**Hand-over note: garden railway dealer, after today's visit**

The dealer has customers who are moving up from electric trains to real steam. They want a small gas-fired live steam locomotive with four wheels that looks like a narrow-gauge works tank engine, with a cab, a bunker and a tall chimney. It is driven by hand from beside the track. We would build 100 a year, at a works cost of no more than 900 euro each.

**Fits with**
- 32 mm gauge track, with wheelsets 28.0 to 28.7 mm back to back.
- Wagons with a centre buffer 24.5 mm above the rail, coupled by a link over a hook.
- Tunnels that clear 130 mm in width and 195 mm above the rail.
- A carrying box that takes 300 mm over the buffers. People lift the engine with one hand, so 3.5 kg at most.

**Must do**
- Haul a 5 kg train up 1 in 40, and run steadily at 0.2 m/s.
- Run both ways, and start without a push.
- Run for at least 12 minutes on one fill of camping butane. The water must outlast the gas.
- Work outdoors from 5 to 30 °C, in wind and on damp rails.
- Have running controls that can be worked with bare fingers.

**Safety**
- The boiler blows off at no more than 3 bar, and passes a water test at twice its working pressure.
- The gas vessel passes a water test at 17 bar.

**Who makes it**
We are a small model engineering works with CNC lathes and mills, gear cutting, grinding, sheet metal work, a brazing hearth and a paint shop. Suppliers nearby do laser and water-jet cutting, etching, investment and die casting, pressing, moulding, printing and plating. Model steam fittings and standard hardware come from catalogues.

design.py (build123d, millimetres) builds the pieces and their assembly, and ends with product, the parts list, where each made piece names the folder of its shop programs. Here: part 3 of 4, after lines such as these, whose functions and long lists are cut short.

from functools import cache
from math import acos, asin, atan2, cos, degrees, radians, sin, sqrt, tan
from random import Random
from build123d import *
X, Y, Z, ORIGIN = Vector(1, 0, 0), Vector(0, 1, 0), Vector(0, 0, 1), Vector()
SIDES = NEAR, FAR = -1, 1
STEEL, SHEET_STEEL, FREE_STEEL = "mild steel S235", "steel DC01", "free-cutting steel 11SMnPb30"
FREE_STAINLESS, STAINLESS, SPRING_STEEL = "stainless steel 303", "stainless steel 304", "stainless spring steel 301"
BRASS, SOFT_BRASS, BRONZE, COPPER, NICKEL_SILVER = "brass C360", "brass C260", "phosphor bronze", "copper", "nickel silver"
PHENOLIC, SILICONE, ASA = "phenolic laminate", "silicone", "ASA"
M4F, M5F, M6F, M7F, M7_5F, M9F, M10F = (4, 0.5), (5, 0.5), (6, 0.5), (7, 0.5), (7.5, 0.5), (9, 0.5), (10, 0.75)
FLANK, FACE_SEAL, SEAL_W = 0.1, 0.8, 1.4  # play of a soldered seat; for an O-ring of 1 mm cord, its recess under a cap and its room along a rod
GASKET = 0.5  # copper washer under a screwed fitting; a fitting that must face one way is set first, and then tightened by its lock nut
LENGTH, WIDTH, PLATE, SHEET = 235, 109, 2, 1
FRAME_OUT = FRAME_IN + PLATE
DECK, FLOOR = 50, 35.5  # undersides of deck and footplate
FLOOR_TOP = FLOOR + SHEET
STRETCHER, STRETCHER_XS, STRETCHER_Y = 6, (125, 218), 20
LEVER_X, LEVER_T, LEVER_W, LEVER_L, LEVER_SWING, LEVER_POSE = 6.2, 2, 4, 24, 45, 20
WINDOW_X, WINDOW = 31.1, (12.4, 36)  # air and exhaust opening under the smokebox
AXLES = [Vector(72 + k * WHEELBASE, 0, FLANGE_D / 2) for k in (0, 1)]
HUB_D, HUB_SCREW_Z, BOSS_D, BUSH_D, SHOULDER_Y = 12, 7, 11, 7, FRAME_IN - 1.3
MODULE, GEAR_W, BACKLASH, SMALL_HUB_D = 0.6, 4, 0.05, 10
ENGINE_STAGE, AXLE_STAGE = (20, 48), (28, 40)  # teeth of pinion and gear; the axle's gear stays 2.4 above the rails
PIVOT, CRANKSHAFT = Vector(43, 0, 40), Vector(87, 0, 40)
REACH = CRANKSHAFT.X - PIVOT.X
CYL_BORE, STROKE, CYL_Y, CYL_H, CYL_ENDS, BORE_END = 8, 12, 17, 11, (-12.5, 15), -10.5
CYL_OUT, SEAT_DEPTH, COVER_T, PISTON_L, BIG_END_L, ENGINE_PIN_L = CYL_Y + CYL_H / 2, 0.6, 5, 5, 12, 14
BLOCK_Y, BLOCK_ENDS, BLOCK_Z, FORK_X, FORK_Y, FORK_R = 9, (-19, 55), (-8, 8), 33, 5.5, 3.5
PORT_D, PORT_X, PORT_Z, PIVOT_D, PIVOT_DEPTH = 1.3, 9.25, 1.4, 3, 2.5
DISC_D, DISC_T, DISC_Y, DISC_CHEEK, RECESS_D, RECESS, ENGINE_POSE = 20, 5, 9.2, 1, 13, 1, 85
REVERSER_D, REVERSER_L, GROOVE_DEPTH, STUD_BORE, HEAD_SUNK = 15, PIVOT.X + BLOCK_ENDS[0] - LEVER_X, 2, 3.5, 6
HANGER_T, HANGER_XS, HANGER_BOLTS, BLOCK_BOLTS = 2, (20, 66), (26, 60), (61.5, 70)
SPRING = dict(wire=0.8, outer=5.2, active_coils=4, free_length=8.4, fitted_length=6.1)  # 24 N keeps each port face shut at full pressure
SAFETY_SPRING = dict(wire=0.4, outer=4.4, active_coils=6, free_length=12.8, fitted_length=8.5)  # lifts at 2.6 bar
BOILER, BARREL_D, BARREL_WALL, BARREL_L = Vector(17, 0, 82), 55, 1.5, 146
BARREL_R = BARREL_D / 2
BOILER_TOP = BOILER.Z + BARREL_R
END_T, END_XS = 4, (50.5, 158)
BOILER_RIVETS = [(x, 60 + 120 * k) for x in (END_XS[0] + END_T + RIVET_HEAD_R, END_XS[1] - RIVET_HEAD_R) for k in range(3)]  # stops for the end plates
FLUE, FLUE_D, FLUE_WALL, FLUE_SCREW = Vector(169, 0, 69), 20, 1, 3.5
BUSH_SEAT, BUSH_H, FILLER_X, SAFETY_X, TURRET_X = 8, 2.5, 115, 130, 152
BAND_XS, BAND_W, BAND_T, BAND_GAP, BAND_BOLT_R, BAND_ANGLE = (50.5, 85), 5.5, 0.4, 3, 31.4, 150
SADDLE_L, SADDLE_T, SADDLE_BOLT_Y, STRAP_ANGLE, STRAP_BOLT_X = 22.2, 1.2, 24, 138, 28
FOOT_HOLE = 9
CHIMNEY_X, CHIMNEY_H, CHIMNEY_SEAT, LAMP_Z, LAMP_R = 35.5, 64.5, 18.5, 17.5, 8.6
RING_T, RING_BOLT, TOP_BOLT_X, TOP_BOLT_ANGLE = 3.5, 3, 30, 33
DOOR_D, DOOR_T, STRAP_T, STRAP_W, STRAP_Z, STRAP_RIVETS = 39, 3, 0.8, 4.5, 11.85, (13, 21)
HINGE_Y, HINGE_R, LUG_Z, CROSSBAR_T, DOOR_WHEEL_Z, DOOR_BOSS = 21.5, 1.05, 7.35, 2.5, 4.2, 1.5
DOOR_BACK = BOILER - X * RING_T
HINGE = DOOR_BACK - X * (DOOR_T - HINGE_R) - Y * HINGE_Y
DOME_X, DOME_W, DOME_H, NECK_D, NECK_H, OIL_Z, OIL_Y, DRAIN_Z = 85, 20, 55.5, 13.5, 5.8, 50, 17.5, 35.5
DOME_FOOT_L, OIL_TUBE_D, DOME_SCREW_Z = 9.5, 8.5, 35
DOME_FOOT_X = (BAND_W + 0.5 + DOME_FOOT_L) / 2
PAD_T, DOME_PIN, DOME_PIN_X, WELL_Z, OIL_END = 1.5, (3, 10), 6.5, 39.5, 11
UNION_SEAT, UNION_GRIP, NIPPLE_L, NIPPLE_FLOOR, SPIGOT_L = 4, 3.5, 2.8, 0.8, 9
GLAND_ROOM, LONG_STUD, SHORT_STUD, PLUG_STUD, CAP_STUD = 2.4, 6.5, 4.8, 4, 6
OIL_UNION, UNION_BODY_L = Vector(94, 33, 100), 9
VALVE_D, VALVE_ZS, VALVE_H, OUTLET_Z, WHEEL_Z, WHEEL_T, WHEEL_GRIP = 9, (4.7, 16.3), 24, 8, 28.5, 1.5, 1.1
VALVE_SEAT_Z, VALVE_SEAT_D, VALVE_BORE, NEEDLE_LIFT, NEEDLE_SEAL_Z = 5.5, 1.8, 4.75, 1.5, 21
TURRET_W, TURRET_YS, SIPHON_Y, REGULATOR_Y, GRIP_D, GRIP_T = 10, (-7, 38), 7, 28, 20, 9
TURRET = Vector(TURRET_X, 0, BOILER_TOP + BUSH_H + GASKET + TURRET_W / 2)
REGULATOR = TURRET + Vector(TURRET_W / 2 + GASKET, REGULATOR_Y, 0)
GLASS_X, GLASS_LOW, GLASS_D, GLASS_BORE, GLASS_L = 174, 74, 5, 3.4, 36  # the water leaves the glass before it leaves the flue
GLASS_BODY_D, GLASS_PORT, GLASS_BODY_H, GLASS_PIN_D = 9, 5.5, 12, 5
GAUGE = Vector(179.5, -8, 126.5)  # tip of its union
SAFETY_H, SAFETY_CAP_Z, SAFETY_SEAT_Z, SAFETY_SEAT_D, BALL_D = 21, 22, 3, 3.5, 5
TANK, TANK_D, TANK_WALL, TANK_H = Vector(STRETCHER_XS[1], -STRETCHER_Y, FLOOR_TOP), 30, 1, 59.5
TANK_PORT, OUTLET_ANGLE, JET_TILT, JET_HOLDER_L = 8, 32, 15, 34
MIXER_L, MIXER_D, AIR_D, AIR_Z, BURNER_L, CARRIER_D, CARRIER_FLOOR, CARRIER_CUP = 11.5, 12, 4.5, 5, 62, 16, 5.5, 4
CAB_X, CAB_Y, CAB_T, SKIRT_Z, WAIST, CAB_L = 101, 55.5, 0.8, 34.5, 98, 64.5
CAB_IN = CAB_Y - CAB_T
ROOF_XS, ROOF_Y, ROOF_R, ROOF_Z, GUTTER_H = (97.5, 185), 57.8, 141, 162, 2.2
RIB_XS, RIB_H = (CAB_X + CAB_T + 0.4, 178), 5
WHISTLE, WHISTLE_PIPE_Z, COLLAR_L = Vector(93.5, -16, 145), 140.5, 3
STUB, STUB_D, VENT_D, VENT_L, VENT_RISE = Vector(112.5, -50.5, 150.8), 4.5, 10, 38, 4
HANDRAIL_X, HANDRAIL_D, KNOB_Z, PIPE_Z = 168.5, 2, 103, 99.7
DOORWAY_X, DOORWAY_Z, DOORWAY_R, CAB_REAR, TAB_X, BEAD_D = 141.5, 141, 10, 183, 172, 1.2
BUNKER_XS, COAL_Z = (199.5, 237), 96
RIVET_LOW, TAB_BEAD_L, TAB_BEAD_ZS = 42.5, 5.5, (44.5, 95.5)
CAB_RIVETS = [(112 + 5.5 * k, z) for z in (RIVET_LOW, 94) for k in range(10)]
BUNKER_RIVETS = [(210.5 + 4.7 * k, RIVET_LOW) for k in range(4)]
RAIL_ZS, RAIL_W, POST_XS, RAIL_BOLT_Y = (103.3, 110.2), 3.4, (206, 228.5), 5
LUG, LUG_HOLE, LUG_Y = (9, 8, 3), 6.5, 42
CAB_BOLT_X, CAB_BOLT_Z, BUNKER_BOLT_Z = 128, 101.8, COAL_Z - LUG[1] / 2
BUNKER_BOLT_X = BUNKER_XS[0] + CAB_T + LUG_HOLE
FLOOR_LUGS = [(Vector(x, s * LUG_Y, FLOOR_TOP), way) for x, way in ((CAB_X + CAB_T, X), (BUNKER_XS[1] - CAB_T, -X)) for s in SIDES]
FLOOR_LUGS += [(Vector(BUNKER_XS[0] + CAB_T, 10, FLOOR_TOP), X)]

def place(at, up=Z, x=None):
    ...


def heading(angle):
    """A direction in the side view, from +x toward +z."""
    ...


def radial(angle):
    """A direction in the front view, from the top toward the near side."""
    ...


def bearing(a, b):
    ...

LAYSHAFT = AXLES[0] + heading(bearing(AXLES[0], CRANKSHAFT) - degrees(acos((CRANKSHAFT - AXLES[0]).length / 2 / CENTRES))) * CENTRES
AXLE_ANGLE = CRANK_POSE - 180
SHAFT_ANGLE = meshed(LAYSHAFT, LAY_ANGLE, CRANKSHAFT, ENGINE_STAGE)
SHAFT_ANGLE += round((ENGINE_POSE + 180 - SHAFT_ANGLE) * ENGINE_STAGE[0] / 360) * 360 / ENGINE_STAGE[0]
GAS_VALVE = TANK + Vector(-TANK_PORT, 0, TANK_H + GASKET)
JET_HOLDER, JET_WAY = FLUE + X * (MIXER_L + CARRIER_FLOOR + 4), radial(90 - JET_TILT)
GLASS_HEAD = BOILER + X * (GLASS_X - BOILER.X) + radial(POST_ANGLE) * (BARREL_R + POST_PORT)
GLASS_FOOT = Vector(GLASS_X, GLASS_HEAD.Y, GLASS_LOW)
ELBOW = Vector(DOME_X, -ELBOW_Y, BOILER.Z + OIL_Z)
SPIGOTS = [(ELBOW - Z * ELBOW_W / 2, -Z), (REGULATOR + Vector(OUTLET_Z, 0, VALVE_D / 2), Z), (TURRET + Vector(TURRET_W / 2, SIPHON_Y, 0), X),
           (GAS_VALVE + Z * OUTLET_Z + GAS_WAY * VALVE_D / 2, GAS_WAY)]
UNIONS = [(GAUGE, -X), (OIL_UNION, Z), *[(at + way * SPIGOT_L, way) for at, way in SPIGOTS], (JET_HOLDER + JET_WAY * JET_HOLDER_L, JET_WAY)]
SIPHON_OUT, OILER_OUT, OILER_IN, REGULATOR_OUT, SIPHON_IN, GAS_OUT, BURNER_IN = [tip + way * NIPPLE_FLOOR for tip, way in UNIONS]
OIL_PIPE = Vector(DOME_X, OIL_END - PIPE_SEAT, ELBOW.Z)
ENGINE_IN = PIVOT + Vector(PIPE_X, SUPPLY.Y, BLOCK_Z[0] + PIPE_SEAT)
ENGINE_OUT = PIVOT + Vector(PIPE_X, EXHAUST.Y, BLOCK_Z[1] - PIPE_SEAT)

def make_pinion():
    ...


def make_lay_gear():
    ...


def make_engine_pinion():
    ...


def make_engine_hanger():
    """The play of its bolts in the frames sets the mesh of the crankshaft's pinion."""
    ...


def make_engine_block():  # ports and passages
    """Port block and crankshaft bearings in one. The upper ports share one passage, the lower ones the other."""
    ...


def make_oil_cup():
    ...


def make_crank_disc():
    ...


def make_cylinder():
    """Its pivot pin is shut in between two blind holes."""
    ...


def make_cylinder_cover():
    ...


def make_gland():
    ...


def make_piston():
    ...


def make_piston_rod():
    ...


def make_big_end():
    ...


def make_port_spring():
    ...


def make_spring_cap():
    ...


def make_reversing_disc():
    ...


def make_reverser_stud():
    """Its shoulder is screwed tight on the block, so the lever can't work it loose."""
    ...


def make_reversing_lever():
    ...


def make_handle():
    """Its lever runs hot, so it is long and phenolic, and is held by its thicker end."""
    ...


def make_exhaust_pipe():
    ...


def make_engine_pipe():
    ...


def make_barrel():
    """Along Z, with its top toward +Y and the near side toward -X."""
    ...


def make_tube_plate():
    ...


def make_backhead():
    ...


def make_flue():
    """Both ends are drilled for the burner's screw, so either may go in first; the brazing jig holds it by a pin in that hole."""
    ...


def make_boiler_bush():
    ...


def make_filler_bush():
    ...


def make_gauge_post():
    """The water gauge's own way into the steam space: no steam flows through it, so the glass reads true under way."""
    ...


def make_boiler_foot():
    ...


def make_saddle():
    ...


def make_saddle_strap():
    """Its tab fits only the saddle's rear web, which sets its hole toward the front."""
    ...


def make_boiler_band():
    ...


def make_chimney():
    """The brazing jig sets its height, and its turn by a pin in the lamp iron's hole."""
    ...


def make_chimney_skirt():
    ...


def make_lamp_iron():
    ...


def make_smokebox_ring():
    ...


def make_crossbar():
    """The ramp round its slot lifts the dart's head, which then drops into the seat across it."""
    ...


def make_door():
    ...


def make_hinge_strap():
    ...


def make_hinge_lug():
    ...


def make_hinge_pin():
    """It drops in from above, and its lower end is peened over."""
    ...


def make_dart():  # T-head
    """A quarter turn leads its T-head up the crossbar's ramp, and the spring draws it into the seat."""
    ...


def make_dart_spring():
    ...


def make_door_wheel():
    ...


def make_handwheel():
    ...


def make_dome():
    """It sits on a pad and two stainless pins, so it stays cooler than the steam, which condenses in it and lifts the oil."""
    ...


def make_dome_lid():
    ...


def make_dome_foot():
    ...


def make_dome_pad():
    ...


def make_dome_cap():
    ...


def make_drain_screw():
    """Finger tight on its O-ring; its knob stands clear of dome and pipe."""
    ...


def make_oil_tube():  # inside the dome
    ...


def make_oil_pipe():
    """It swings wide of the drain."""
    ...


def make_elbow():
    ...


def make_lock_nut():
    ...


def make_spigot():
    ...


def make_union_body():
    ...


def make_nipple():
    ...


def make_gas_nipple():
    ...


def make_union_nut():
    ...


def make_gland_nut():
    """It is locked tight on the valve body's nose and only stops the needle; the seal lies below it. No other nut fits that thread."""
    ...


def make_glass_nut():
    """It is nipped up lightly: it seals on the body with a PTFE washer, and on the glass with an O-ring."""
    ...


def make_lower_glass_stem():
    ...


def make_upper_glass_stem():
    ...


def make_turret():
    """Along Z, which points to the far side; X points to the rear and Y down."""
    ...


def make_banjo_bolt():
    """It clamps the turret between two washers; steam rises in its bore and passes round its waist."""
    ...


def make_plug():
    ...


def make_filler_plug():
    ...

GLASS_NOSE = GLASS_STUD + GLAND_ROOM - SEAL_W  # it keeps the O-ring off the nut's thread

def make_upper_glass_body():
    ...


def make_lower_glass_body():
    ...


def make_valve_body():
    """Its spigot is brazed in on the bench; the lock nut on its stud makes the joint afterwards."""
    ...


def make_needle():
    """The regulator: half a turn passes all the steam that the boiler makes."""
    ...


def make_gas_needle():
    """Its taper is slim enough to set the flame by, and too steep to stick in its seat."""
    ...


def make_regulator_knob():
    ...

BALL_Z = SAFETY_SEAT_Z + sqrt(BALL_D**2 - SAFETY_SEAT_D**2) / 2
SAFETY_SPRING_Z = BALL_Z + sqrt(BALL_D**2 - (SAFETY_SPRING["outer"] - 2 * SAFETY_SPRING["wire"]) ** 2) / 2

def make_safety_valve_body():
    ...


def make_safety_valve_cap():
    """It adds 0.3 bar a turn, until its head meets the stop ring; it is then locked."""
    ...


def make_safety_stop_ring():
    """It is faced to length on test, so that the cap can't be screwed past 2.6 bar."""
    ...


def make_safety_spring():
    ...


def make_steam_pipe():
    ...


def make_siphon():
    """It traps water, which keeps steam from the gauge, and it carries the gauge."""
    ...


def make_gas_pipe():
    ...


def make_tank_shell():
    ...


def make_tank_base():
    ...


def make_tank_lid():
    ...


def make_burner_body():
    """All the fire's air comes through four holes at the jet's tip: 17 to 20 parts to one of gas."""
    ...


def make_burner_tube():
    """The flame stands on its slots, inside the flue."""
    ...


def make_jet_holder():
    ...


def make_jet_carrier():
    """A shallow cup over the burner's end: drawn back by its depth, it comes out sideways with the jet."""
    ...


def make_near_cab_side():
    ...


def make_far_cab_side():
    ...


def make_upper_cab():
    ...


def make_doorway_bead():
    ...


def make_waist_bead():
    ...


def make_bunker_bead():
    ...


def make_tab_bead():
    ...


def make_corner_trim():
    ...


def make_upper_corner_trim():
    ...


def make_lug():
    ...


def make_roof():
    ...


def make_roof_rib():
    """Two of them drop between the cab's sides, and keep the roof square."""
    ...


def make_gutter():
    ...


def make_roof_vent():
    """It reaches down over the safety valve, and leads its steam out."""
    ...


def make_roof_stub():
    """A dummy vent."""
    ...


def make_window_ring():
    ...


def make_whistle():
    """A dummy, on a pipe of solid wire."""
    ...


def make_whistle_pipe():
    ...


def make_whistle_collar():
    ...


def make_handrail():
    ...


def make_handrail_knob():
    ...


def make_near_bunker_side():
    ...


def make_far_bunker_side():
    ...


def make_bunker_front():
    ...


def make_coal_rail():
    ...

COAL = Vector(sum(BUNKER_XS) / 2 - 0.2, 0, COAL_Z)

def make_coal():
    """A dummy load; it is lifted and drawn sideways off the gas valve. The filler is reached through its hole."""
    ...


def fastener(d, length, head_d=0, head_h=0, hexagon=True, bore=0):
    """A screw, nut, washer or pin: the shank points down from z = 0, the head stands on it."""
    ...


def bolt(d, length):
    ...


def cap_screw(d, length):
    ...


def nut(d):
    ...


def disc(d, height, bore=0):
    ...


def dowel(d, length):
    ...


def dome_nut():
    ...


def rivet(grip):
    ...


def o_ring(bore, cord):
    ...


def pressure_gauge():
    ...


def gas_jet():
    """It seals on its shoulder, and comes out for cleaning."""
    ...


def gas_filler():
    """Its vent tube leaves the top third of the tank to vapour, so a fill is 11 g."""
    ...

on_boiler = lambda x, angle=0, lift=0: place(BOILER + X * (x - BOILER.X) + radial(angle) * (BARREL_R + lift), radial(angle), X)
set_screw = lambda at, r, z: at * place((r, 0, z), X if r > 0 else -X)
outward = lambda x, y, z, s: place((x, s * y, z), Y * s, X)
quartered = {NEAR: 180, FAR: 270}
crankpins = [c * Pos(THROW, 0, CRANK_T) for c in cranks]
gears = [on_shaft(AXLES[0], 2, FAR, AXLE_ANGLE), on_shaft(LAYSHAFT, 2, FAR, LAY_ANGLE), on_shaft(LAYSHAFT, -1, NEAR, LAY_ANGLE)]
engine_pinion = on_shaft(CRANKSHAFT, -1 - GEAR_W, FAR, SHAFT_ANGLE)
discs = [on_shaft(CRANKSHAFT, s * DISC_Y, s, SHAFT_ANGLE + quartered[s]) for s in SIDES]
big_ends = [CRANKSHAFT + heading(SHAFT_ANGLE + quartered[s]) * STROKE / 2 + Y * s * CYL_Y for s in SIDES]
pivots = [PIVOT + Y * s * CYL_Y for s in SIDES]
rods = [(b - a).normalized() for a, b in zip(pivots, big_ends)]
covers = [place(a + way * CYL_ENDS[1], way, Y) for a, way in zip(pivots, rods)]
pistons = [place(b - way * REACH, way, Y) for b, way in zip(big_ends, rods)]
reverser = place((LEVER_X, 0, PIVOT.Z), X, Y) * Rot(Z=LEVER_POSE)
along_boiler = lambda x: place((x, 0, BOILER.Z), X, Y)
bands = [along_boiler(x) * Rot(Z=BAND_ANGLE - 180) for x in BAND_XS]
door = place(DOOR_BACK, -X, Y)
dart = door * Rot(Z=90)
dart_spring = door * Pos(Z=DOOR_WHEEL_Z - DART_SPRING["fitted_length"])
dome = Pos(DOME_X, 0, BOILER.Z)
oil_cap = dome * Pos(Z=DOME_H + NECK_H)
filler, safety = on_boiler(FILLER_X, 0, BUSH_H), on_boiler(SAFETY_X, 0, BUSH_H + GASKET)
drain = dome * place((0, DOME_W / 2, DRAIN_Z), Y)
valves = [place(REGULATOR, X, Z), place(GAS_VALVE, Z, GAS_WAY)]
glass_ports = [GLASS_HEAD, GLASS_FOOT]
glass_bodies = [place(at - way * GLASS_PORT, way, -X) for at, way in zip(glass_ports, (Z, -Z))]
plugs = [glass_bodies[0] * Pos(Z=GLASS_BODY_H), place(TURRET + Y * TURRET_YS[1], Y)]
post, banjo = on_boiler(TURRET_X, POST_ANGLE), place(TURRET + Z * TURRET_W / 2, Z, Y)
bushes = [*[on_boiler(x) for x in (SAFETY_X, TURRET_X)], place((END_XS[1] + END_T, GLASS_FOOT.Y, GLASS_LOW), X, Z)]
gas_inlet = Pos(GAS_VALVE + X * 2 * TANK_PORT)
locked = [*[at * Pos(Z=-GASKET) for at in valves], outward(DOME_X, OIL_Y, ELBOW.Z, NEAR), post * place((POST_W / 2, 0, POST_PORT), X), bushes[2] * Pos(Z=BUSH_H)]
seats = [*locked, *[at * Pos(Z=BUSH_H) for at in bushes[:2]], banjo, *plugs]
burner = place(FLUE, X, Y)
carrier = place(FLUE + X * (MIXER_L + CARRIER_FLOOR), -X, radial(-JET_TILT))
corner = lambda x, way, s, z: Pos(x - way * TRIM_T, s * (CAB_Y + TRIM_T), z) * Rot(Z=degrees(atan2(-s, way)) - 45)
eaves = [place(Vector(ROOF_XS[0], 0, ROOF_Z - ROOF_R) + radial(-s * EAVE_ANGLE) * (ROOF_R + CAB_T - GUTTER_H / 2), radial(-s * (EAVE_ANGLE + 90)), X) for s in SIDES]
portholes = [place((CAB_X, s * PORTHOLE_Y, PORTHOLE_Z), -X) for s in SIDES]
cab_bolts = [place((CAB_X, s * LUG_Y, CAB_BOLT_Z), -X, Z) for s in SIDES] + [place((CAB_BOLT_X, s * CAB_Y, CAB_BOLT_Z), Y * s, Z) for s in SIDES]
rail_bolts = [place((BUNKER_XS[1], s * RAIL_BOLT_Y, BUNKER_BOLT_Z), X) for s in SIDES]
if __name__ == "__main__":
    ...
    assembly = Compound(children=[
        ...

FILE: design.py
        gears[1] * make_pinion(),  # Pinion-1
        gears[2] * make_lay_gear(),  # Lay gear-1
        *[set_screw(at, HUB_D / 2, HUB_SCREW_Z) * fastener(3, 4) for at in gears],  # Gear screw
        engine_pinion * make_engine_pinion(),  # Engine pinion-1
        set_screw(engine_pinion, SMALL_HUB_D / 2, HUB_SCREW_Z) * fastener(3, 3),  # Pinion screw-1
        Pos() * make_engine_hanger(),  # Engine hanger-1
        Pos(PIVOT) * make_engine_block(),  # Engine block-1
        *[Pos(x, 0, DECK) * bolt(3, 6) for x in BLOCK_BOLTS],  # Block bolt
        *[Pos(CRANKSHAFT + Vector(0, s * (BLOCK_Y + FORK_Y) / 2, BLOCK_Z[1])) * make_oil_cup() for s in SIDES],  # Oil cup
        *[at * make_crank_disc() for at in discs],  # Crank disc
        *[set_screw(at, 0.5 - DISC_D / 2, (DISC_T - RECESS) / 2) * fastener(2, 8) for at in discs],  # Disc screw

        *[at * Pos(X=STROKE / 2) * dowel(PIVOT_D, ENGINE_PIN_L) for at in discs],  # Engine crankpin
        *[place(at, way.cross(Y * s), way) * make_cylinder() for at, way, s in zip(pivots, rods, SIDES)],  # Cylinder
        *[place(PIVOT + Y * s * (BLOCK_Y + PIVOT_DEPTH), Y * -s) * disc(PIVOT_D, 5) for s in SIDES],  # Pivot pin
        *[at * make_cylinder_cover() for at in covers],  # Cylinder cover
        *[at * Pos(Z=COVER_T) * make_gland() for at in covers],  # Gland
        *[at * Pos(Z=-SEAL_W / 2) * o_ring(3, 1) for at in covers],  # Rod seal
        *[at * make_piston() for at in pistons],  # Piston
        *[at * o_ring(6, 1) for at in pistons],  # Piston ring
        *[at * Pos(Z=PISTON_L / 2) * make_piston_rod() for at in pistons],  # Piston rod
        *[place(at, -way, Y) * make_big_end() for at, way in zip(big_ends, rods)],  # Big end
        *[place(PIVOT + Y * s * (CYL_OUT - SEAT_DEPTH), Y * s) * make_port_spring() for s in SIDES], # Port spring
        reverser * Pos(Z=HEAD_SUNK) * make_port_spring(),  # Port spring-3
        *[outward(PIVOT.X, FRAME_OUT, PIVOT.Z, s) * make_spring_cap() for s in SIDES],  # Spring cap

        reverser * make_reversing_disc(),  # Reversing disc-1
        reverser * make_reversing_lever(),  # Reversing lever-1
        reverser * place(Y * LEVER_L, -Z) * make_handle(),  # Handle-1
        reverser * Pos(0, LEVER_L, LEVER_T) * fastener(2, 5, 4, 1.6, False),  # Handle screw-1
        reverser * place(Z * REVERSER_L, -Z) * make_reverser_stud(),  # Reverser stud-1
        Pos(ENGINE_OUT) * make_exhaust_pipe(),  # Exhaust pipe-1
        Pos(ENGINE_IN) * make_engine_pipe(),  # Engine pipe-1
        Pos(OIL_UNION) * make_union_body(),  # Union body-1
        Pos(WINDOW_X, 0, DECK + SHEET) * make_saddle(),  # Saddle-1
        *[Pos(WINDOW_X, s * SADDLE_BOLT_Y, DECK + SHEET + SADDLE_T) * cap_screw(2, 5) for s in SIDES],  # Saddle screw
        *[on_boiler(WINDOW_X, -s * STRAP_ANGLE) * make_saddle_strap() for s in SIDES],  # Saddle strap
        *[on_boiler(STRAP_BOLT_X, -s * STRAP_ANGLE, SADDLE_T) * bolt(1.6, 4) for s in SIDES],  # Strap bolt
        *[on_boiler(STRAP_BOLT_X, -s * STRAP_ANGLE, -BARREL_WALL - FLANK / 2) * Rot(X=180) * nut(1.6) for s in SIDES],  # Strap nut
        along_boiler(BOILER.X) * make_barrel(),  # Barrel-1
        *[on_boiler(x, angle) * rivet(BARREL_WALL) for x, angle in BOILER_RIVETS],  # Boiler rivet
        along_boiler(END_XS[0]) * make_tube_plate(),  # Tube plate-1
        along_boiler(END_XS[1]) * make_backhead(),  # Backhead-1
        place(FLUE, -X, Y) * make_flue(),  # Flue-1
        *[at * make_boiler_bush() for at in bushes],  # Boiler bush
        on_boiler(FILLER_X) * make_filler_bush(),  # Filler bush-1
        post * make_gauge_post(),  # Gauge post-1
        *[at * disc(8.5, GASKET, 6.1) for at in seats],  # Copper washer
        Pos(STRETCHER_XS[0] - FOOT_HOLE, 0, FLOOR_TOP) * make_boiler_foot(),  # Boiler foot-1
        *[place((STRETCHER_XS[0], s * STRETCHER_Y, FLOOR - STRETCHER), -Z) * cap_screw(3, 12) for s in SIDES],  # Foot screw
        *[Pos(STRETCHER_XS[0], s * STRETCHER_Y, FLOOR_TOP + PLATE) * nut(3) for s in SIDES],  # Foot nut
        *[place((STRETCHER_XS[1], s * STRETCHER_Y, FLOOR - STRETCHER), -Z) * cap_screw(3, 10) for s in SIDES],  # Floor screw
        Pos(STRETCHER_XS[1], STRETCHER_Y, FLOOR_TOP) * nut(3),  # Floor nut-1
        *[at * make_boiler_band() for at in bands],  # Boiler band
        *[at * place((-BAND_GAP / 2 - BAND_T, -BAND_BOLT_R, 0), -X, Z) * bolt(1.6, 6) for at in bands],  # Band bolt
        *[at * place((BAND_GAP / 2 + BAND_T, -BAND_BOLT_R, 0), X, Z) * nut(1.6) for at in bands],  # Band nut
        place((CHIMNEY_X, 0, BOILER_TOP), Z, -X) * make_chimney(),  # Chimney-1
        Pos(CHIMNEY_X, 0, BOILER.Z) * make_chimney_skirt(),  # Chimney skirt-1
        place((CHIMNEY_X - LAMP_R, 0, BOILER_TOP + LAMP_Z), Z, -X) * make_lamp_iron(),  # Lamp iron-1
        place((CHIMNEY_X - LAMP_R - SHEET, 0, BOILER_TOP + LAMP_Z), -X) * bolt(1.6, 3),  # Lamp bolt-1
        along_boiler(BOILER.X) * make_smokebox_ring(),  # Smokebox ring-1
        *[at * disc(5, 0.3, 2.2) for at in (*[on_boiler(BOILER.X + RING_BOLT, -s * 90) for s in SIDES], on_boiler(TOP_BOLT_X, TOP_BOLT_ANGLE))],  # Smokebox washer
        *[on_boiler(BOILER.X + RING_BOLT, -s * 90, 0.3) * bolt(2, 5) for s in SIDES],  # Smokebox bolt
        on_boiler(TOP_BOLT_X, TOP_BOLT_ANGLE, 0.3) * bolt(2, 3),  # Top bolt-1
        along_boiler(BOILER.X) * make_crossbar(),  # Crossbar-1
        *[place(DOOR_BACK + Vector(0, -HINGE_Y, s * LUG_Z), -X, Z) * make_hinge_lug() for s in SIDES],  # Hinge lug
        Pos(HINGE + Z * (STRAP_Z + STRAP_W / 2)) * make_hinge_pin(),  # Hinge pin-1
        door * make_door(),  # Door-1
        *[Pos(HINGE + Z * s * STRAP_Z) * make_hinge_strap() for s in SIDES],  # Hinge strap
        *[door * Pos(y - HINGE_Y, s * STRAP_Z, DOOR_T + STRAP_T) * rivet(DOOR_T + STRAP_T) for s in SIDES for y in STRAP_RIVETS],  # Door rivet
        dart * make_dart(),  # Dart-1
        dart_spring * make_dart_spring(),  # Dart spring-1
        dart * Pos(Z=DOOR_WHEEL_Z) * make_door_wheel(),  # Door wheel-1
        *[at * dome_nut() for at in (valves[1] * Pos(Z=WHEEL_Z + WHEEL_T), dart * Pos(Z=DOOR_WHEEL_Z + WHEEL_T))],  # Wheel nut
        dome * make_dome(),  # Dome-1
        dome * Pos(Z=DOME_H) * make_dome_lid(),  # Dome lid-1
        *[dome * place(X * s * DOME_FOOT_X, Z, X * -s) * make_dome_foot() for s in SIDES],  # Dome foot
        *[dome * Pos(s * DOME_PIN_X, 0, BARREL_R) * disc(*DOME_PIN) for s in SIDES],  # Dome pin
        dome * make_dome_pad(),  # Dome pad-1
        *[dome * place(way * (DOME_PIN_X + DOME_PIN[0] / 2 + 3) + Z * DOME_SCREW_Z, way) * fastener(2, 3) for way in (-X, X, -Y)],  # Dome screw
        oil_cap * make_dome_cap(),  # Dome cap-1
        oil_cap * Pos(Z=-FACE_SEAL / 2) * o_ring(10, 1),  # Cap seal-1
        dome * place(Z * OIL_Z, Y, Z) * make_oil_tube(),  # Oil tube-1
        Pos(OIL_PIPE) * make_oil_pipe(),  # Oil pipe-1
        drain * make_drain_screw(),  # Drain screw-1
        drain * Pos(Z=-FACE_SEAL / 2) * o_ring(5, 1),  # Drain seal-1
        place(ELBOW, Y, -Z) * make_elbow(),  # Elbow-1
        *[at * Pos(Z=GASKET) * make_lock_nut() for at in locked],  # Lock nut
        *[place(at, way) * make_spigot() for at, way in SPIGOTS],  # Spigot
        *[place(tip, way) * make_nipple() for tip, way in UNIONS[:5]],  # Nipple
        *[place(tip, way) * make_gas_nipple() for tip, way in UNIONS[5:]],  # Gas nipple
        *[place(tip - way * UNION_GRIP, way, X if way.X == 0 else Z) * make_union_nut() for tip, way in UNIONS],  # Union nut
        *[at * Pos(Z=VALVE_H - GLAND_ROOM - UNION_GRIP) * make_gland_nut() for at in valves],  # Gland nut
        place(TURRET, Y, X) * make_turret(),  # Turret-1
        banjo * Pos(Z=GASKET) * make_banjo_bolt(),  # Banjo bolt-1
        place(GLASS_FOOT - X * GLASS_BODY_D / 2, -X) * make_lower_glass_stem(),  # Lower glass stem-1
        place(GLASS_HEAD - X * GLASS_BODY_D / 2, -X) * make_upper_glass_stem(),  # Upper glass stem-1
        glass_bodies[0] * make_upper_glass_body(),  # Upper glass body-1
        glass_bodies[1] * make_lower_glass_body(),  # Lower glass body-1
        *[at * place(Z * -GASKET, -Z, X) * make_glass_nut() for at in glass_bodies],  # Glass nut
        *[at * Pos(Z=-GASKET) * disc(9, GASKET, 7.1) for at in glass_bodies],  # Glass washer
        *[at * Pos(Z=-GLASS_NOSE - SEAL_W / 2) * o_ring(GLASS_D, 1) for at in glass_bodies],  # Glass seal
        Pos(sum(glass_ports, ORIGIN) / 2 - Z * GLASS_L / 2) * disc(GLASS_D, GLASS_L, GLASS_BORE),  # Gauge glass-1
        gas_inlet * Pos(Z=-GASKET) * disc(7, GASKET, 5.1),  # Filler washer-1
        *[at * Pos(Z=GASKET) * make_plug() for at in plugs],  # Plug
        place(GAUGE, X) * pressure_gauge(),  # Pressure gauge-1
        Pos(SIPHON_IN) * make_siphon(),  # Siphon-1
        Pos(REGULATOR_OUT) * make_steam_pipe(),  # Steam pipe-1
        filler * make_filler_plug(),  # Filler plug-1
        filler * Pos(Z=-FACE_SEAL / 2) * o_ring(6, 1),  # Filler seal-1
        safety * make_safety_valve_body(),  # Safety valve body-1
        safety * Pos(Z=BALL_Z) * Sphere(BALL_D / 2),  # Safety ball-1
        safety * Pos(Z=SAFETY_SPRING_Z) * make_safety_spring(),  # Safety spring-1
        safety * Pos(Z=SAFETY_H) * make_safety_stop_ring(),  # Safety stop ring-1
        safety * Pos(Z=SAFETY_CAP_Z) * make_safety_valve_cap(),  # Safety valve cap-1
        *[at * make_valve_body() for at in valves],  # Valve body
        valves[0] * make_needle(),  # Needle-1
        valves[1] * make_gas_needle(),  # Gas needle-1
        *[at * Pos(Z=NEEDLE_SEAL_Z) * o_ring(3, 1) for at in valves],  # Needle seal
        valves[0] * Pos(Z=WHEEL_Z) * make_regulator_knob(),  # Regulator knob-1
        valves[0] * place((0, 7, WHEEL_Z + GRIP_T / 2), Y) * fastener(3, 6),  # Knob screw-1
        valves[1] * Pos(Z=WHEEL_Z) * make_handwheel(),  # Handwheel-1
        Pos(GAS_OUT) * make_gas_pipe(),  # Gas pipe-1
        Pos(TANK + Z) * make_tank_shell(),  # Tank shell-1
        place(TANK, -Z) * make_tank_base(),  # Tank base-1
        Pos(TANK + Z * TANK_H) * make_tank_lid(),  # Tank lid-1
        gas_inlet * gas_filler(),  # Gas filler-1
        burner * make_burner_body(),  # Burner body-1
        place(FLUE - X * 2, -X, Z) * make_burner_tube(),  # Burner tube-1
        burner * place((FLUE_D / 2, 0, -FLUE_SCREW), X) * cap_screw(2, 4),  # Burner screw-1
        carrier * place((MIXER_D / 2 + 3, 0, CARRIER_FLOOR + CARRIER_CUP / 2), X) * bolt(2, 3),  # Jet screw-1
        place(JET_HOLDER, JET_WAY, radial(-JET_TILT)) * make_jet_holder(),  # Jet holder-1
        carrier * make_jet_carrier(),  # Jet carrier-1
        carrier * Pos(Z=CARRIER_FLOOR) * gas_jet(),  # Gas jet-1
        Pos() * make_near_cab_side(),  # Near cab side-1
        Pos() * make_far_cab_side(),  # Far cab side-1
        Pos() * make_upper_cab(),  # Upper cab-1

        *[place(at, Z, way) * make_lug() for at, way in FLOOR_LUGS],  # Lug
        *[at * Pos(-LUG_HOLE, 0, -CAB_T - LUG[2]) * make_lug() for at in cab_bolts],  # Lug
        *[place((BUNKER_XS[0] + CAB_T, s * (CAB_IN - CAB_T), BUNKER_BOLT_Z), Y * -s, X) * make_lug() for s in SIDES],  # Lug
        *[place(at + way * LUG_HOLE - Z * SHEET, -Z) * bolt(1.6, 4) for at, way in FLOOR_LUGS],  # Floor bolt
        *[at * bolt(1.6, 4) for at in (*cab_bolts, *[outward(BUNKER_BOLT_X, CAB_Y, BUNKER_BOLT_Z, s) for s in SIDES], *rail_bolts)],  # Body bolt
        *[at * place(Z * -2 * CAB_T, -Z) * nut(1.6) for at in rail_bolts],  # Rail nut
        *[outward(x, CAB_Y, z, s) * rivet(CAB_T) for s in SIDES for x, z in CAB_RIVETS],  # Cab rivet
        *[outward(x, CAB_Y, z, s) * rivet(CAB_T) for s in SIDES for x, z in BUNKER_RIVETS],  # Bunker rivet
        *[outward(x, CAB_IN, z, s) * rivet(CAB_T) for s in SIDES for x in POST_XS for z in RAIL_ZS],  # Rail rivet
        *[Pos(HANDRAIL_X, s * (CAB_IN - HANDRAIL_D / 2), FLOOR_TOP) * make_handrail() for s in SIDES],  # Handrail
        *[Pos(HANDRAIL_X, s * (CAB_IN - HANDRAIL_D / 2), KNOB_Z) * make_handrail_knob() for s in SIDES],  # Handrail knob

        *[Pos(DOORWAY_X - BEAD_D / 2, s * (CAB_Y + BEAD_D / 2), WAIST) * make_doorway_bead() for s in SIDES],  # Doorway bead
        *[place((TAB_X, s * (CAB_Y + BEAD_D / 2), WAIST - BEAD_D / 2), -X) * make_waist_bead() for s in SIDES],  # Waist bead
        *[place((TAB_X, s * (CAB_Y + BEAD_D / 2), z), -X) * make_tab_bead() for s in SIDES for z in TAB_BEAD_ZS],  # Tab bead
        *[place((BUNKER_XS[0], s * (CAB_Y + BEAD_D / 2), WAIST - BEAD_D / 2), X) * make_bunker_bead() for s in SIDES],  # Bunker bead
        *[corner(x, way, s, FLOOR_TOP) * make_corner_trim() for x, way in ((CAB_X, 1), (BUNKER_XS[1], -1)) for s in SIDES],  # Corner trim
        *[corner(CAB_X, 1, s, WAIST) * make_upper_corner_trim() for s in SIDES],  # Upper corner trim
        *[at * make_window_ring() for at in portholes],  # Window ring
        *[at * Pos(Z=-3.5) * disc(21.8, 1) for at in portholes],  # Window glass
        Pos(WHISTLE) * make_whistle(),  # Whistle-1
        Pos(WHISTLE + Z * 3) * make_whistle_pipe(),  # Whistle pipe-1
        place((CAB_X + CAB_T, WHISTLE.Y, WHISTLE_PIPE_Z), X) * make_whistle_collar(),  # Whistle collar-1
        Pos(Z=ROOF_Z) * make_roof(),  # Roof-1
        *[place((x, 0, ROOF_Z), X, Y) * make_roof_rib() for x in RIB_XS],  # Roof rib
        *[at * make_gutter() for at in eaves],  # Gutter
        Pos(SAFETY_X, 0, ROOF_Z + VENT_RISE - VENT_L) * make_roof_vent(),  # Roof vent-1
        Pos(STUB) * make_roof_stub(),  # Roof stub-1
        Pos() * make_near_bunker_side(),  # Near bunker side-1
        Pos() * make_far_bunker_side(),  # Far bunker side-1
        place((BUNKER_XS[0], 0, FLOOR_TOP), X, Y) * make_bunker_front(),  # Bunker front-1
        Pos() * make_coal_rail(),  # Coal rail-1
        Pos(COAL) * make_coal(),  # Coal-1
    ])

    def ids(names):
        """Spells out a list such as "Wheel-1..4, Axle-1"."""
        runs = [name.strip().rpartition("-") for name in names.split(",")]
        return [f"{name}-{k}" for name, _, run in runs for k in range(int(run.split("..")[0]), int(run.split("..")[-1]) + 1)]

    def threads(part):
        male = [(True, thread, Z * start, Z * tip) for thread, start, tip, _ in part.notes.get("studs", [])]
        female = [(False, h["thread"], h["at"], h["at"] + h["along"] * h["tapped"]) for h in part.notes.get("holes", []) if "thread" in h]
        return {"threads": [{"male": sex, "d": d, "pitch": pitch, "from": a, "to": b} for sex, (d, pitch), a, b in male + female]}

    def made(material, finish, names, **more):
        folders = {name: name.lower().replace(" ", "_") for name in names.split(", ")}
        return {name: {"folder": f, "material": material, "finish": finish, **threads(globals()["make_" + f]()), **more} for name, f in folders.items()}

    def bought(name, finish, names, **more):
        return {each: {"bought": name, "finish": finish, **more} for each in names.split(", ")}

    def joined(how, *pairs):
        return [[a, b, how] for pair in pairs for a in ids(pair.split(" to ")[0]) for b in ids(pair.split(" to ")[1])]

    def paired(how, *pairs):
        return [[a, b, how] for pair in pairs for a, b in zip(*map(ids, pair.split(" in ")), strict=True)]

    def put(names, way=None, travel=20, **more):
        return {"put": [names] if names[0] == "@" else ids(names), **({"from": way, "travel": travel} if way else {}), **more}

    def unit(name, steps, way=None, travel=20, **more):
        return [{"group": name, "steps": steps}, put("@" + name, way, travel, **more)]

    def wheelset(k):
        return [put(f"Axle-{k}"), *[put("Gear-1", Y, 45), put("Gear screw-1", heading(AXLE_ANGLE))] * (k == 1), put(f"Wheel-{2 * k - 1}", -Y, 35), put(f"Wheel-{2 * k}", Y, 35),
                put(f"Wheel screw-{2 * k - 1}..{2 * k}", heading(AXLE_ANGLE))]

    def cylinder(k, s):
        way = rods[k - 1]
        return [*unit(f"crank disc {k}", [put(f"Crank disc-{k}"), put(f"Engine crankpin-{k}", Y * s)], Y * s), put(f"Disc screw-{k}", -heading(SHAFT_ANGLE + quartered[s])),
                *unit(f"cylinder {k}", [put(f"Cylinder-{k}"), put(f"Pivot pin-{k}", Y * -s),
                                        *unit(f"piston {k}", [put(f"Piston-{k}"), put(f"Piston ring-{k}", way, 8), put(f"Piston rod-{k}", way)], way, 30),
                                        *[put(f"{name}-{k}", way, 35) for name in ("Cylinder cover", "Rod seal", "Gland", "Big end")]], Y * s)]

    def piped(name, *unions):
        return [put(name), *[step for k in unions for step in (put(f"Union nut-{k}", -UNIONS[k - 1][1], 8), put(f"Nipple-{k}" if k < 6 else f"Gas nipple-{k - 5}", -UNIONS[k - 1][1], 8))]]

    def fitting(name, k, steps, way):
        """A fitting is brazed up, takes its lock nut and washer, and is screwed in."""
        return unit(name, [*steps, put(f"Lock nut-{k}", -way), put(f"Copper washer-{k}", -way)], way)

    def valve(name, k, way, spigot):
        return [*fitting(name, k, [put(f"Valve body-{k}"), put(f"Spigot-{spigot}", SPIGOTS[spigot - 1][1])], way),
                *unit(f"needle {k}", [put(NEEDLES[k - 1]), put(f"Needle seal-{k}", way)], way, 30), put(f"Gland nut-{k}", way, 30)]

    def cab_side(name, k, s):
        return unit(name, [put(f"{name}-1"), put(f"Lug-{k}", X), put(f"Lug-{k + 5}", X), put(f"Lug-{k + 7}", Y * -s), put(f"Handrail-{k}", Y * -s), put(f"Handrail knob-{k}", Z),
                           put(f"Corner trim-{k}", Y * s), put(f"Waist bead-{k}, Tab bead-{2 * k - 1}..{2 * k}, Cab rivet-{20 * k - 19}..{20 * k}", Y * s)], Y * s, 60)

    RED, BEAM_RED, BLACK, BRIGHT = "#b81c2c paint", "#e2362c paint", "black paint", "stainless steel"
    NAMED_SIDES = [(1, NEAR, "near"), (2, FAR, "far")]
    NEEDLES, NEEDLE_TURNS = ids("Needle-1, Gas needle-1"), 360 * NEEDLE_LIFT / M4F[1]
    AHEAD, ASTERN = -LEVER_SWING - LEVER_POSE, LEVER_SWING - LEVER_POSE
    RATIOS = [-pinion / gear for pinion, gear in (ENGINE_STAGE, AXLE_STAGE)]
    product = {
        "name": "Gas-fired geared 0-4-0 live steam locomotive, 32 mm gauge",
        "yearly": 100,
        "pieces": {
            **made(STEEL, BLACK, "Frame, Rear beam, Corner angle, Stretcher, Step"),
            **made(STEEL, BEAM_RED, "Front beam"),
            **made(SHEET_STEEL, BLACK, "Deck, Footplate, Engine hanger"),
            **made(FREE_STEEL, "nickel", "Wheel"),
            **made(FREE_STAINLESS, BRIGHT, "Axle, Layshaft, Crankshaft, Pinion, Engine pinion, Crankpin, Piston rod, Reverser stud, Needle, Gas needle"),
            **made(STAINLESS, BRIGHT, "Fly crank, Burner tube"),
            **made(NICKEL_SILVER, "nickel silver", "Coupling rod"),
            **made(SPRING_STEEL, BRIGHT, "Port spring, Safety spring, Dart spring"),
            **made(BRONZE, "bronze", "Axle bush, Boiler bush, Filler bush, Gauge post, Piston, Cylinder cover, Reversing disc"),
            # Boiler, smokebox and chimney take a heat-resistant paint
            **made(COPPER, BLACK, "Barrel, Backhead"),
            **made(COPPER, "copper", "Tube plate, Flue, Steam pipe, Oil pipe, Engine pipe, Exhaust pipe, Siphon, Gas pipe"),
            **made(BRASS, "brass", "Gear, Lay gear, Engine block, Oil cup, Cylinder, Gland, Big end, Spring cap, Dart, Dome cap, Drain screw, Elbow, Lock nut, Spigot, Union body, Nipple, Gas nipple, "
                   "Union nut, Gland nut, Glass nut, Turret, Banjo bolt, Lower glass stem, Upper glass stem, Plug, Filler plug, Upper glass body, Lower glass body, Valve body, Safety valve body, "
                   "Safety valve cap, Safety stop ring, Burner body, Jet holder, Jet carrier, Window ring, Whistle, Handrail knob"),
            **made(BRASS, BLACK, "Buffer stock, Chimney, Smokebox ring, Door, Hinge lug, Dome, Oil tube, Tank base, Tank lid"),
            **made(SOFT_BRASS, "brass", "Hook, Crank disc, Reversing lever, Door wheel, Handwheel, Handrail"),
            **made(SOFT_BRASS, "brass", "Boiler band", flexible=True),
            **made(SOFT_BRASS, BLACK, "Buffer flange, Buffer head, Boiler foot, Saddle, Saddle strap, Chimney skirt, Lamp iron, Crossbar, Hinge strap, Dome lid, Dome foot, Tank shell, Lug, Roof, "
                   "Roof rib, Gutter, Roof vent, Roof stub, Bunker front, Coal rail, Doorway bead, Waist bead, Tab bead, Bunker bead, Corner trim, Upper corner trim"),
            **made(SOFT_BRASS, BLACK, "Hinge pin", set=True),
            **made(SOFT_BRASS, RED, "Near cab side, Far cab side, Upper cab, Whistle pipe, Near bunker side, Far bunker side"),
            **made(BRASS, RED, "Whistle collar"),
            **made(PHENOLIC, "black plastic", "Regulator knob, Handle"),
            **made(SILICONE, "black rubber", "Dome pad"),
            **made(ASA, "black plastic", "Coal"),
            **bought("ISO4017 M2x4", BEAM_RED, "Front beam bolt"),
            **bought("ISO4017 M2x4", BLACK, "Rear beam bolt, Frame bolt, Hanger bolt"),
            **bought("ISO4762 M2x4", BLACK, "Burner screw"),
            **bought("ISO4762 M2x5", BLACK, "Saddle screw"),
            **bought("ISO7045 M2x5", "brass", "Handle screw"),
            **bought("ISO4017 M2x3", BLACK, "Top bolt"),
            **bought("ISO4017 M2x3", "brass", "Step bolt, Jet screw"),
            **bought("ISO4017 M2x5", BLACK, "Smokebox bolt"),
            **bought("ISO4017 M2x6", BLACK, "Stretcher bolt"),
            **bought("ISO4017 M3x6", BLACK, "Block bolt"),
            **bought("ISO4017 M1.6x3", BLACK, "Lamp bolt"),
            **bought("ISO4017 M1.6x4", "brass", "Strap bolt"),
            **bought("ISO4017 M1.6x4", RED, "Body bolt"),
            **bought("ISO4017 M1.6x4", BRIGHT, "Floor bolt"),
            **bought("ISO4017 M1.6x6", "brass", "Band bolt"),
            **bought("ISO4762 M3x10", BRIGHT, "Floor screw"),
            **bought("ISO4762 M3x12", BRIGHT, "Foot screw"),
            **bought("ISO4026 M3x4", BRIGHT, "Wheel screw, Gear screw, Crank screw"),
            **bought("ISO4026 M3x3", BRIGHT, "Pinion screw"),
            **bought("ISO4026 M3x6", BRIGHT, "Knob screw"),
            **bought("ISO4026 M2x3", BLACK, "Dome screw"),
            **bought("ISO4026 M2x8", BRIGHT, "Disc screw"),
            **bought("ISO4032 M1.6", "brass", "Band nut, Rail nut, Strap nut"),
            **bought("ISO4032 M3", BRIGHT, "Floor nut, Foot nut"),
            **bought("ISO4032 M4", BRIGHT, "Buffer nut"),
            **bought("DIN1587 M2", "brass", "Wheel nut"),
            **bought("ISO7089 M2", BLACK, "Smokebox washer"),
            **bought("ISO2338 3x5", BRIGHT, "Pivot pin", material=FREE_STAINLESS),
            **bought("ISO2338 3x14", BRIGHT, "Engine crankpin", material=FREE_STAINLESS),
            **bought("ISO2338 3x10", BRIGHT, "Dome pin", material=STAINLESS),
            **bought("RIVET 1.2x0.8", RED, "Cab rivet, Bunker rivet"),
            **bought("RIVET 1.2x0.8", BLACK, "Rail rivet"),
            **bought("RIVET 1.2x1.5", BLACK, "Boiler rivet", material=COPPER),
            **bought("RIVET 1.2x3.8", BLACK, "Door rivet"),
            **bought("copper sealing washer 6 x 8.5 x 0.5", "copper", "Copper washer", material="copper"),
            **bought("copper sealing washer 5 x 7 x 0.5", "copper", "Filler washer", material="copper"),
            **bought("PTFE sealing washer 7 x 9 x 0.5", "white plastic", "Glass washer", material="PTFE"),
            **bought("BALL 5", BRIGHT, "Safety ball", material="stainless steel 316"),
            **bought("ORING 3x1", "black rubber", "Rod seal, Needle seal", material="rubber FKM"),
            **bought("ORING 5x1", "black rubber", "Drain seal", material="rubber FKM"),
            **bought("ORING 5x1", "silicone", "Glass seal", material=SILICONE),
            **bought("ORING 6x1", "silicone", "Filler seal", material=SILICONE),
            **bought("ORING 6x1", "black rubber", "Piston ring", material="rubber FKM"),
            **bought("ORING 10x1", "black rubber", "Cap seal", material="rubber FKM"),
            **bought("borosilicate gauge glass tube 5 x 3.4 x 36", "clear", "Gauge glass", material="glass", grams=1),
            **bought("glass disc 21.8 x 1", "clear", "Window glass", material="glass", grams=1),
            **bought("pressure gauge 25 mm, 0 to 6 bar, M6 x 0.5 cone union", "brass", "Pressure gauge", material="brass", grams=22, **threads(pressure_gauge())),
            **bought("butane jet 0.2 mm, M4 x 0.5", "brass", "Gas jet", material="brass", grams=0.6, **threads(gas_jet())),
            **bought("self-venting butane filler valve, 17 bar, M5 x 0.5", "brass", "Gas filler", material="brass", grams=2, **threads(gas_filler())),
        },
        "bodies": {
            "frame": ids("Frame-1..2"),
            "crankshaft": ids("Crankshaft-1, Engine pinion-1, Pinion screw-1, Crank disc-1..2, Disc screw-1..2, Engine crankpin-1..2"),
            "layshaft": ids("Layshaft-1, Lay gear-1, Pinion-1, Gear screw-2..3"),
            "front axle": ids("Axle-1, Gear-1, Gear screw-1, Wheel-1..2, Wheel screw-1..2, Fly crank-1..2, Crank screw-1..2, Crankpin-1..2"),
            "rear axle": ids("Axle-2, Wheel-3..4, Wheel screw-3..4, Fly crank-3..4, Crank screw-3..4, Crankpin-3..4"),
            **{f"{side} rod": [f"Coupling rod-{k}"] for k, _, side in NAMED_SIDES},
            **{f"{side} cylinder": ids(f"Cylinder-{k}, Pivot pin-{k}, Cylinder cover-{k}, Gland-{k}, Rod seal-{k}") for k, _, side in NAMED_SIDES},
            **{f"{side} piston": ids(f"Piston-{k}, Piston ring-{k}, Piston rod-{k}, Big end-{k}") for k, _, side in NAMED_SIDES},
            "reverser": ids("Reversing disc-1, Reversing lever-1, Handle-1, Handle screw-1"),
            "regulator": ids("Needle-1, Needle seal-1, Regulator knob-1, Knob screw-1"),
            "gas valve": ids("Gas needle-1, Needle seal-2, Handwheel-1, Wheel nut-1"),
            "safety valve": ["Safety ball-1"],
            "water filler": ["Filler plug-1"],
            "oil cap": ["Dome cap-1"],
            "oil drain": ["Drain screw-1"],
            "door": ids("Door-1, Hinge strap-1..2, Door rivet-1..4, Hinge pin-1"),
            "dart": ids("Dart-1, Door wheel-1, Wheel nut-2"),
        },
        "joins": [
            # Brazed with silver at 650 C, before paint and seals go on
            *joined("solder", "Boiler rivet-1..6, Tube plate-1, Backhead-1, Boiler bush-1..2, Filler bush-1, Gauge post-1, Strap nut-1..2, Boiler foot-1, Chimney-1, Chimney skirt-1, Dome foot-1..2 to Barrel-1",
                    "Flue-1 to Tube plate-1, Backhead-1", "Boiler bush-3 to Backhead-1", "Dome pin-1 to Dome foot-1", "Dome pin-2 to Dome foot-2", "Dome lid-1, Oil tube-1 to Dome-1",
                    "Upper glass stem-1 to Upper glass body-1", "Lower glass stem-1 to Lower glass body-1", "Spigot-1 to Elbow-1", "Spigot-2 to Valve body-1", "Spigot-3 to Turret-1", "Spigot-4 to Valve body-2",
                    "Nipple-3..4 to Steam pipe-1", "Nipple-1, Nipple-5 to Siphon-1", "Nipple-2, Oil tube-1 to Oil pipe-1", "Union body-1 to Engine pipe-1", "Gas nipple-1..2 to Gas pipe-1",
                    "Tank base-1, Tank lid-1 to Tank shell-1", "Burner tube-1 to Burner body-1", "Jet carrier-1 to Jet holder-1", "Crossbar-1, Hinge lug-1..2 to Smokebox ring-1",
                    "Saddle strap-1..2 to Saddle-1"),
            # Tin-silver solder, which leaves the port faces flat and the lever hard
            *joined("solder", "Engine pipe-1, Exhaust pipe-1 to Engine block-1", "Reversing lever-1 to Reversing disc-1"),
            # Soft solder on the body and trim
            *joined("solder", "Lug-1, Lug-6, Lug-8, Handrail-1, Waist bead-1, Tab bead-1..2, Corner trim-1 to Near cab side-1",
                    "Lug-2, Lug-7, Lug-9, Handrail-2, Waist bead-2, Tab bead-3..4, Corner trim-2 to Far cab side-1",
                    "Lug-3, Bunker bead-1, Corner trim-3 to Near bunker side-1", "Lug-4, Bunker bead-2, Corner trim-4 to Far bunker side-1", "Doorway bead-1..2, Upper corner trim-1..2 to Upper cab-1",
                    "Lug-5, Lug-10..11 to Bunker front-1", "Whistle pipe-1 to Upper cab-1, Whistle-1, Whistle collar-1", "Whistle collar-1 to Upper cab-1",
                    "Roof rib-1..2, Gutter-1..2, Roof vent-1, Roof stub-1 to Roof-1",
                    *[pair for k in (1, 2) for pair in (f"Handrail knob-{k} to Handrail-{k}", f"Buffer head-{k}, Hook-{k} to Buffer stock-{k}")]),
            *joined("press", "Axle bush-1..3 to Frame-1", "Axle bush-4..6 to Frame-2"),
            *paired("press", "Engine crankpin-1..2 in Crank disc-1..2", "Pivot pin-1..2 in Cylinder-1..2"),
            # Anaerobic compound, good to 200 C, locks the running gear's threads and seals those of covers and fittings
            *paired("glue", "Wheel screw-1..4 in Wheel-1..4", "Crank screw-1..4 in Fly crank-1..4", "Crankpin-1..4 in Fly crank-1..4", "Gear screw-1..3 in Gear-1, Pinion-1, Lay gear-1",
                    "Pinion screw-1 in Engine pinion-1", "Disc screw-1..2 in Crank disc-1..2", "Piston rod-1..2 in Piston-1..2", "Piston rod-1..2 in Big end-1..2", "Cylinder cover-1..2 in Cylinder-1..2",
                    "Gland-1..2 in Cylinder cover-1..2", "Reverser stud-1 in Engine block-1", "Handle screw-1 in Handle-1", "Gas needle-1, Dart-1 in Wheel nut-1..2",
                    *[f"Valve body-1..2, Elbow-1, Upper glass stem-1, Lower glass stem-1 in {them}" for them in ("Lock nut-1..5", "Turret-1, Tank lid-1, Oil tube-1, Gauge post-1, Boiler bush-3")],
                    "Plug-1..2 in Upper glass body-1, Turret-1", "Gland nut-1..2 in Valve body-1..2", "Safety valve cap-1 in Safety valve body-1", "Buffer stock-1..2 in Buffer nut-1..2"),
            *joined("glue", "Spring cap-1..2, Hanger bolt-1..4 to Engine hanger-1", "Block bolt-1..2, Oil cup-1..2 to Engine block-1", "Dome screw-1..3 to Dome-1"),
            # Epoxy
            *joined("glue", "Window ring-1..2 to Upper cab-1", "Window glass-1 to Window ring-1", "Window glass-2 to Window ring-2"),
            *joined("clamp", "Boiler band-1..2 to Barrel-1"),
            *joined("stake", "Hinge pin-1 to Hinge strap-1"),
            *joined("rests", "Roof-1 to Upper cab-1", "Coal-1 to Tank lid-1, Lug-10..11"),
        ],

        "joints": [
            *[{"name": name, "type": "hinge", "on": "frame", "moves": name, "at": at, "axis": Y}
              for name, at in (("crankshaft", CRANKSHAFT), ("layshaft", LAYSHAFT), ("front axle", AXLES[0]), ("rear axle", AXLES[1]))],
            *[{"name": f"{side} rod", "type": "hinge", "on": "front axle", "moves": f"{side} rod", "at": crankpins[k - 1].position + Y * s * 1.2, "axis": Y} for k, s, side in NAMED_SIDES],
            *[{"name": f"{side} cylinder", "type": "hinge", "on": "frame", "moves": f"{side} cylinder", "at": PIVOT + Y * s * BLOCK_Y, "axis": Y,
               "range": [bearing(ORIGIN, rods[k - 1]) + e * degrees(asin(STROKE / 2 / REACH)) for e in (-1, 1)]} for k, s, side in NAMED_SIDES],
            *[{"name": f"{side} piston", "type": "slide", "on": f"{side} cylinder", "moves": f"{side} piston", "at": pistons[k - 1].position, "axis": rods[k - 1],
               "range": [REACH + e * STROKE / 2 - (big_ends[k - 1] - pivots[k - 1]).length for e in (-1, 1)]} for k, _, side in NAMED_SIDES],
            {"name": "reverser", "type": "hinge", "on": "frame", "moves": "reverser", "at": PIVOT + X * BLOCK_ENDS[0], "axis": X,
             "range": [AHEAD, ASTERN], "holds_by": ["Reversing disc-1", "Engine block-1"]},
            *[{"name": name, "type": "screw", "on": "frame", "moves": name, "at": at + way * VALVE_ZS[1], "axis": way, "pitch": M4F[1], "range": [0, NEEDLE_TURNS],
               "holds_by": [f"Needle seal-{k}", f"Valve body-{k}"]} for k, name, at, way in ((1, "regulator", REGULATOR, X), (2, "gas valve", GAS_VALVE, Z))],
            *[{"name": name, "type": "screw", "on": "frame", "moves": name, "at": at.position, "axis": axis, "pitch": pitch, "range": [0, 360 * length / pitch], "comes_out": True, "holds_by": ids(pair)}
              for name, at, axis, (_, pitch), length, pair in (("water filler", filler, Z, M6F, LONG_STUD, "Filler seal-1, Filler plug-1"), ("oil cap", oil_cap, Z, M10F, CAP_STUD, "Cap seal-1, Dome cap-1"),
                                                               ("oil drain", drain, Y, M5F, SHORT_STUD, "Drain seal-1, Drain screw-1"))],
            # Steam lifts the ball by less than this, and nothing but its spring stops it
            {"name": "safety valve", "type": "slide", "on": "frame", "moves": "safety valve", "at": safety.position + Z * BALL_Z, "axis": Z, "range": [0, 1], "holds_by": "load"},
            # The door clears the lever in either gear, but not midway; only ahead is named
            {"name": "door", "type": "hinge", "on": "frame", "moves": "door", "at": HINGE, "axis": Z, "range": [0, 182], "after": {"dart.turn": 90, "reverser": AHEAD}},
            {"name": "dart", "type": "turn-slide", "on": "door", "moves": "dart", "at": DOOR_BACK, "axis": X, "range": {"slide": [-0.3, 0.4]}, "holds_by": ["Dart-1", "Crossbar-1"]},
        ],
        "followers": [{"joint": "dart.slide", "between": ["Dart-1", "Crossbar-1"], "toward": -1}],
        "stops": [{"joint": "reverser", "at": end, "between": ["Reversing lever-1", "Deck-1"]} for end in (AHEAD, ASTERN)]
               + [{"joint": name, "at": end, "between": [NEEDLES[k - 1], f"{other}-{k}"]}
                  for k, name in ((1, "regulator"), (2, "gas valve")) for end, other in ((0, "Valve body"), (NEEDLE_TURNS, "Gland nut"))],
        "loops": [loop for k, s, side in NAMED_SIDES for loop in (
            {"between": [f"{side} rod", "rear axle"], "at": crankpins[k + 1].position + Y * s * 1.2, "axis": Y},
            {"between": [f"{side} piston", "crankshaft"], "at": big_ends[k - 1], "axis": Y})],
        "couples": [{"follows": "layshaft", "drive": "crankshaft", "ratio": RATIOS[0], "between": ["Lay gear-1", "Engine pinion-1"]},
                    {"follows": "front axle", "drive": "layshaft", "ratio": RATIOS[1], "between": ["Gear-1", "Pinion-1"]}],
        # On track it runs on its treads; on the floor it stands on its flanges
        "rolls": {"along": -X, "wheels": [["front axle", "Wheel-1"], ["rear axle", "Wheel-3"]], "driven_by": "front axle"},

        "springs": [
            *[{"copy": f"Port spring-{k}", "from": [f"{side} cylinder", PIVOT + Y * s * (CYL_OUT - SEAT_DEPTH)],
               "to": ["frame", PIVOT + Y * s * (CYL_OUT - SEAT_DEPTH + SPRING["fitted_length"])]} for k, s, side in NAMED_SIDES],
            {"copy": "Port spring-3", "from": ["frame", reverser.position + X * HEAD_SUNK], "to": ["reverser", reverser.position + X * (HEAD_SUNK + SPRING["fitted_length"])]},
            {"copy": "Dart spring-1", "from": ["door", dart_spring.position], "to": ["dart", DOOR_BACK - X * DOOR_WHEEL_Z]},
            {"copy": "Safety spring-1", "from": ["safety valve", safety.position + Z * SAFETY_SPRING_Z], "to": ["frame", safety.position + Z * (SAFETY_SPRING_Z + SAFETY_SPRING["fitted_length"])]},
        ],
        "order": [
            *unit("front wheelset", wheelset(1)),
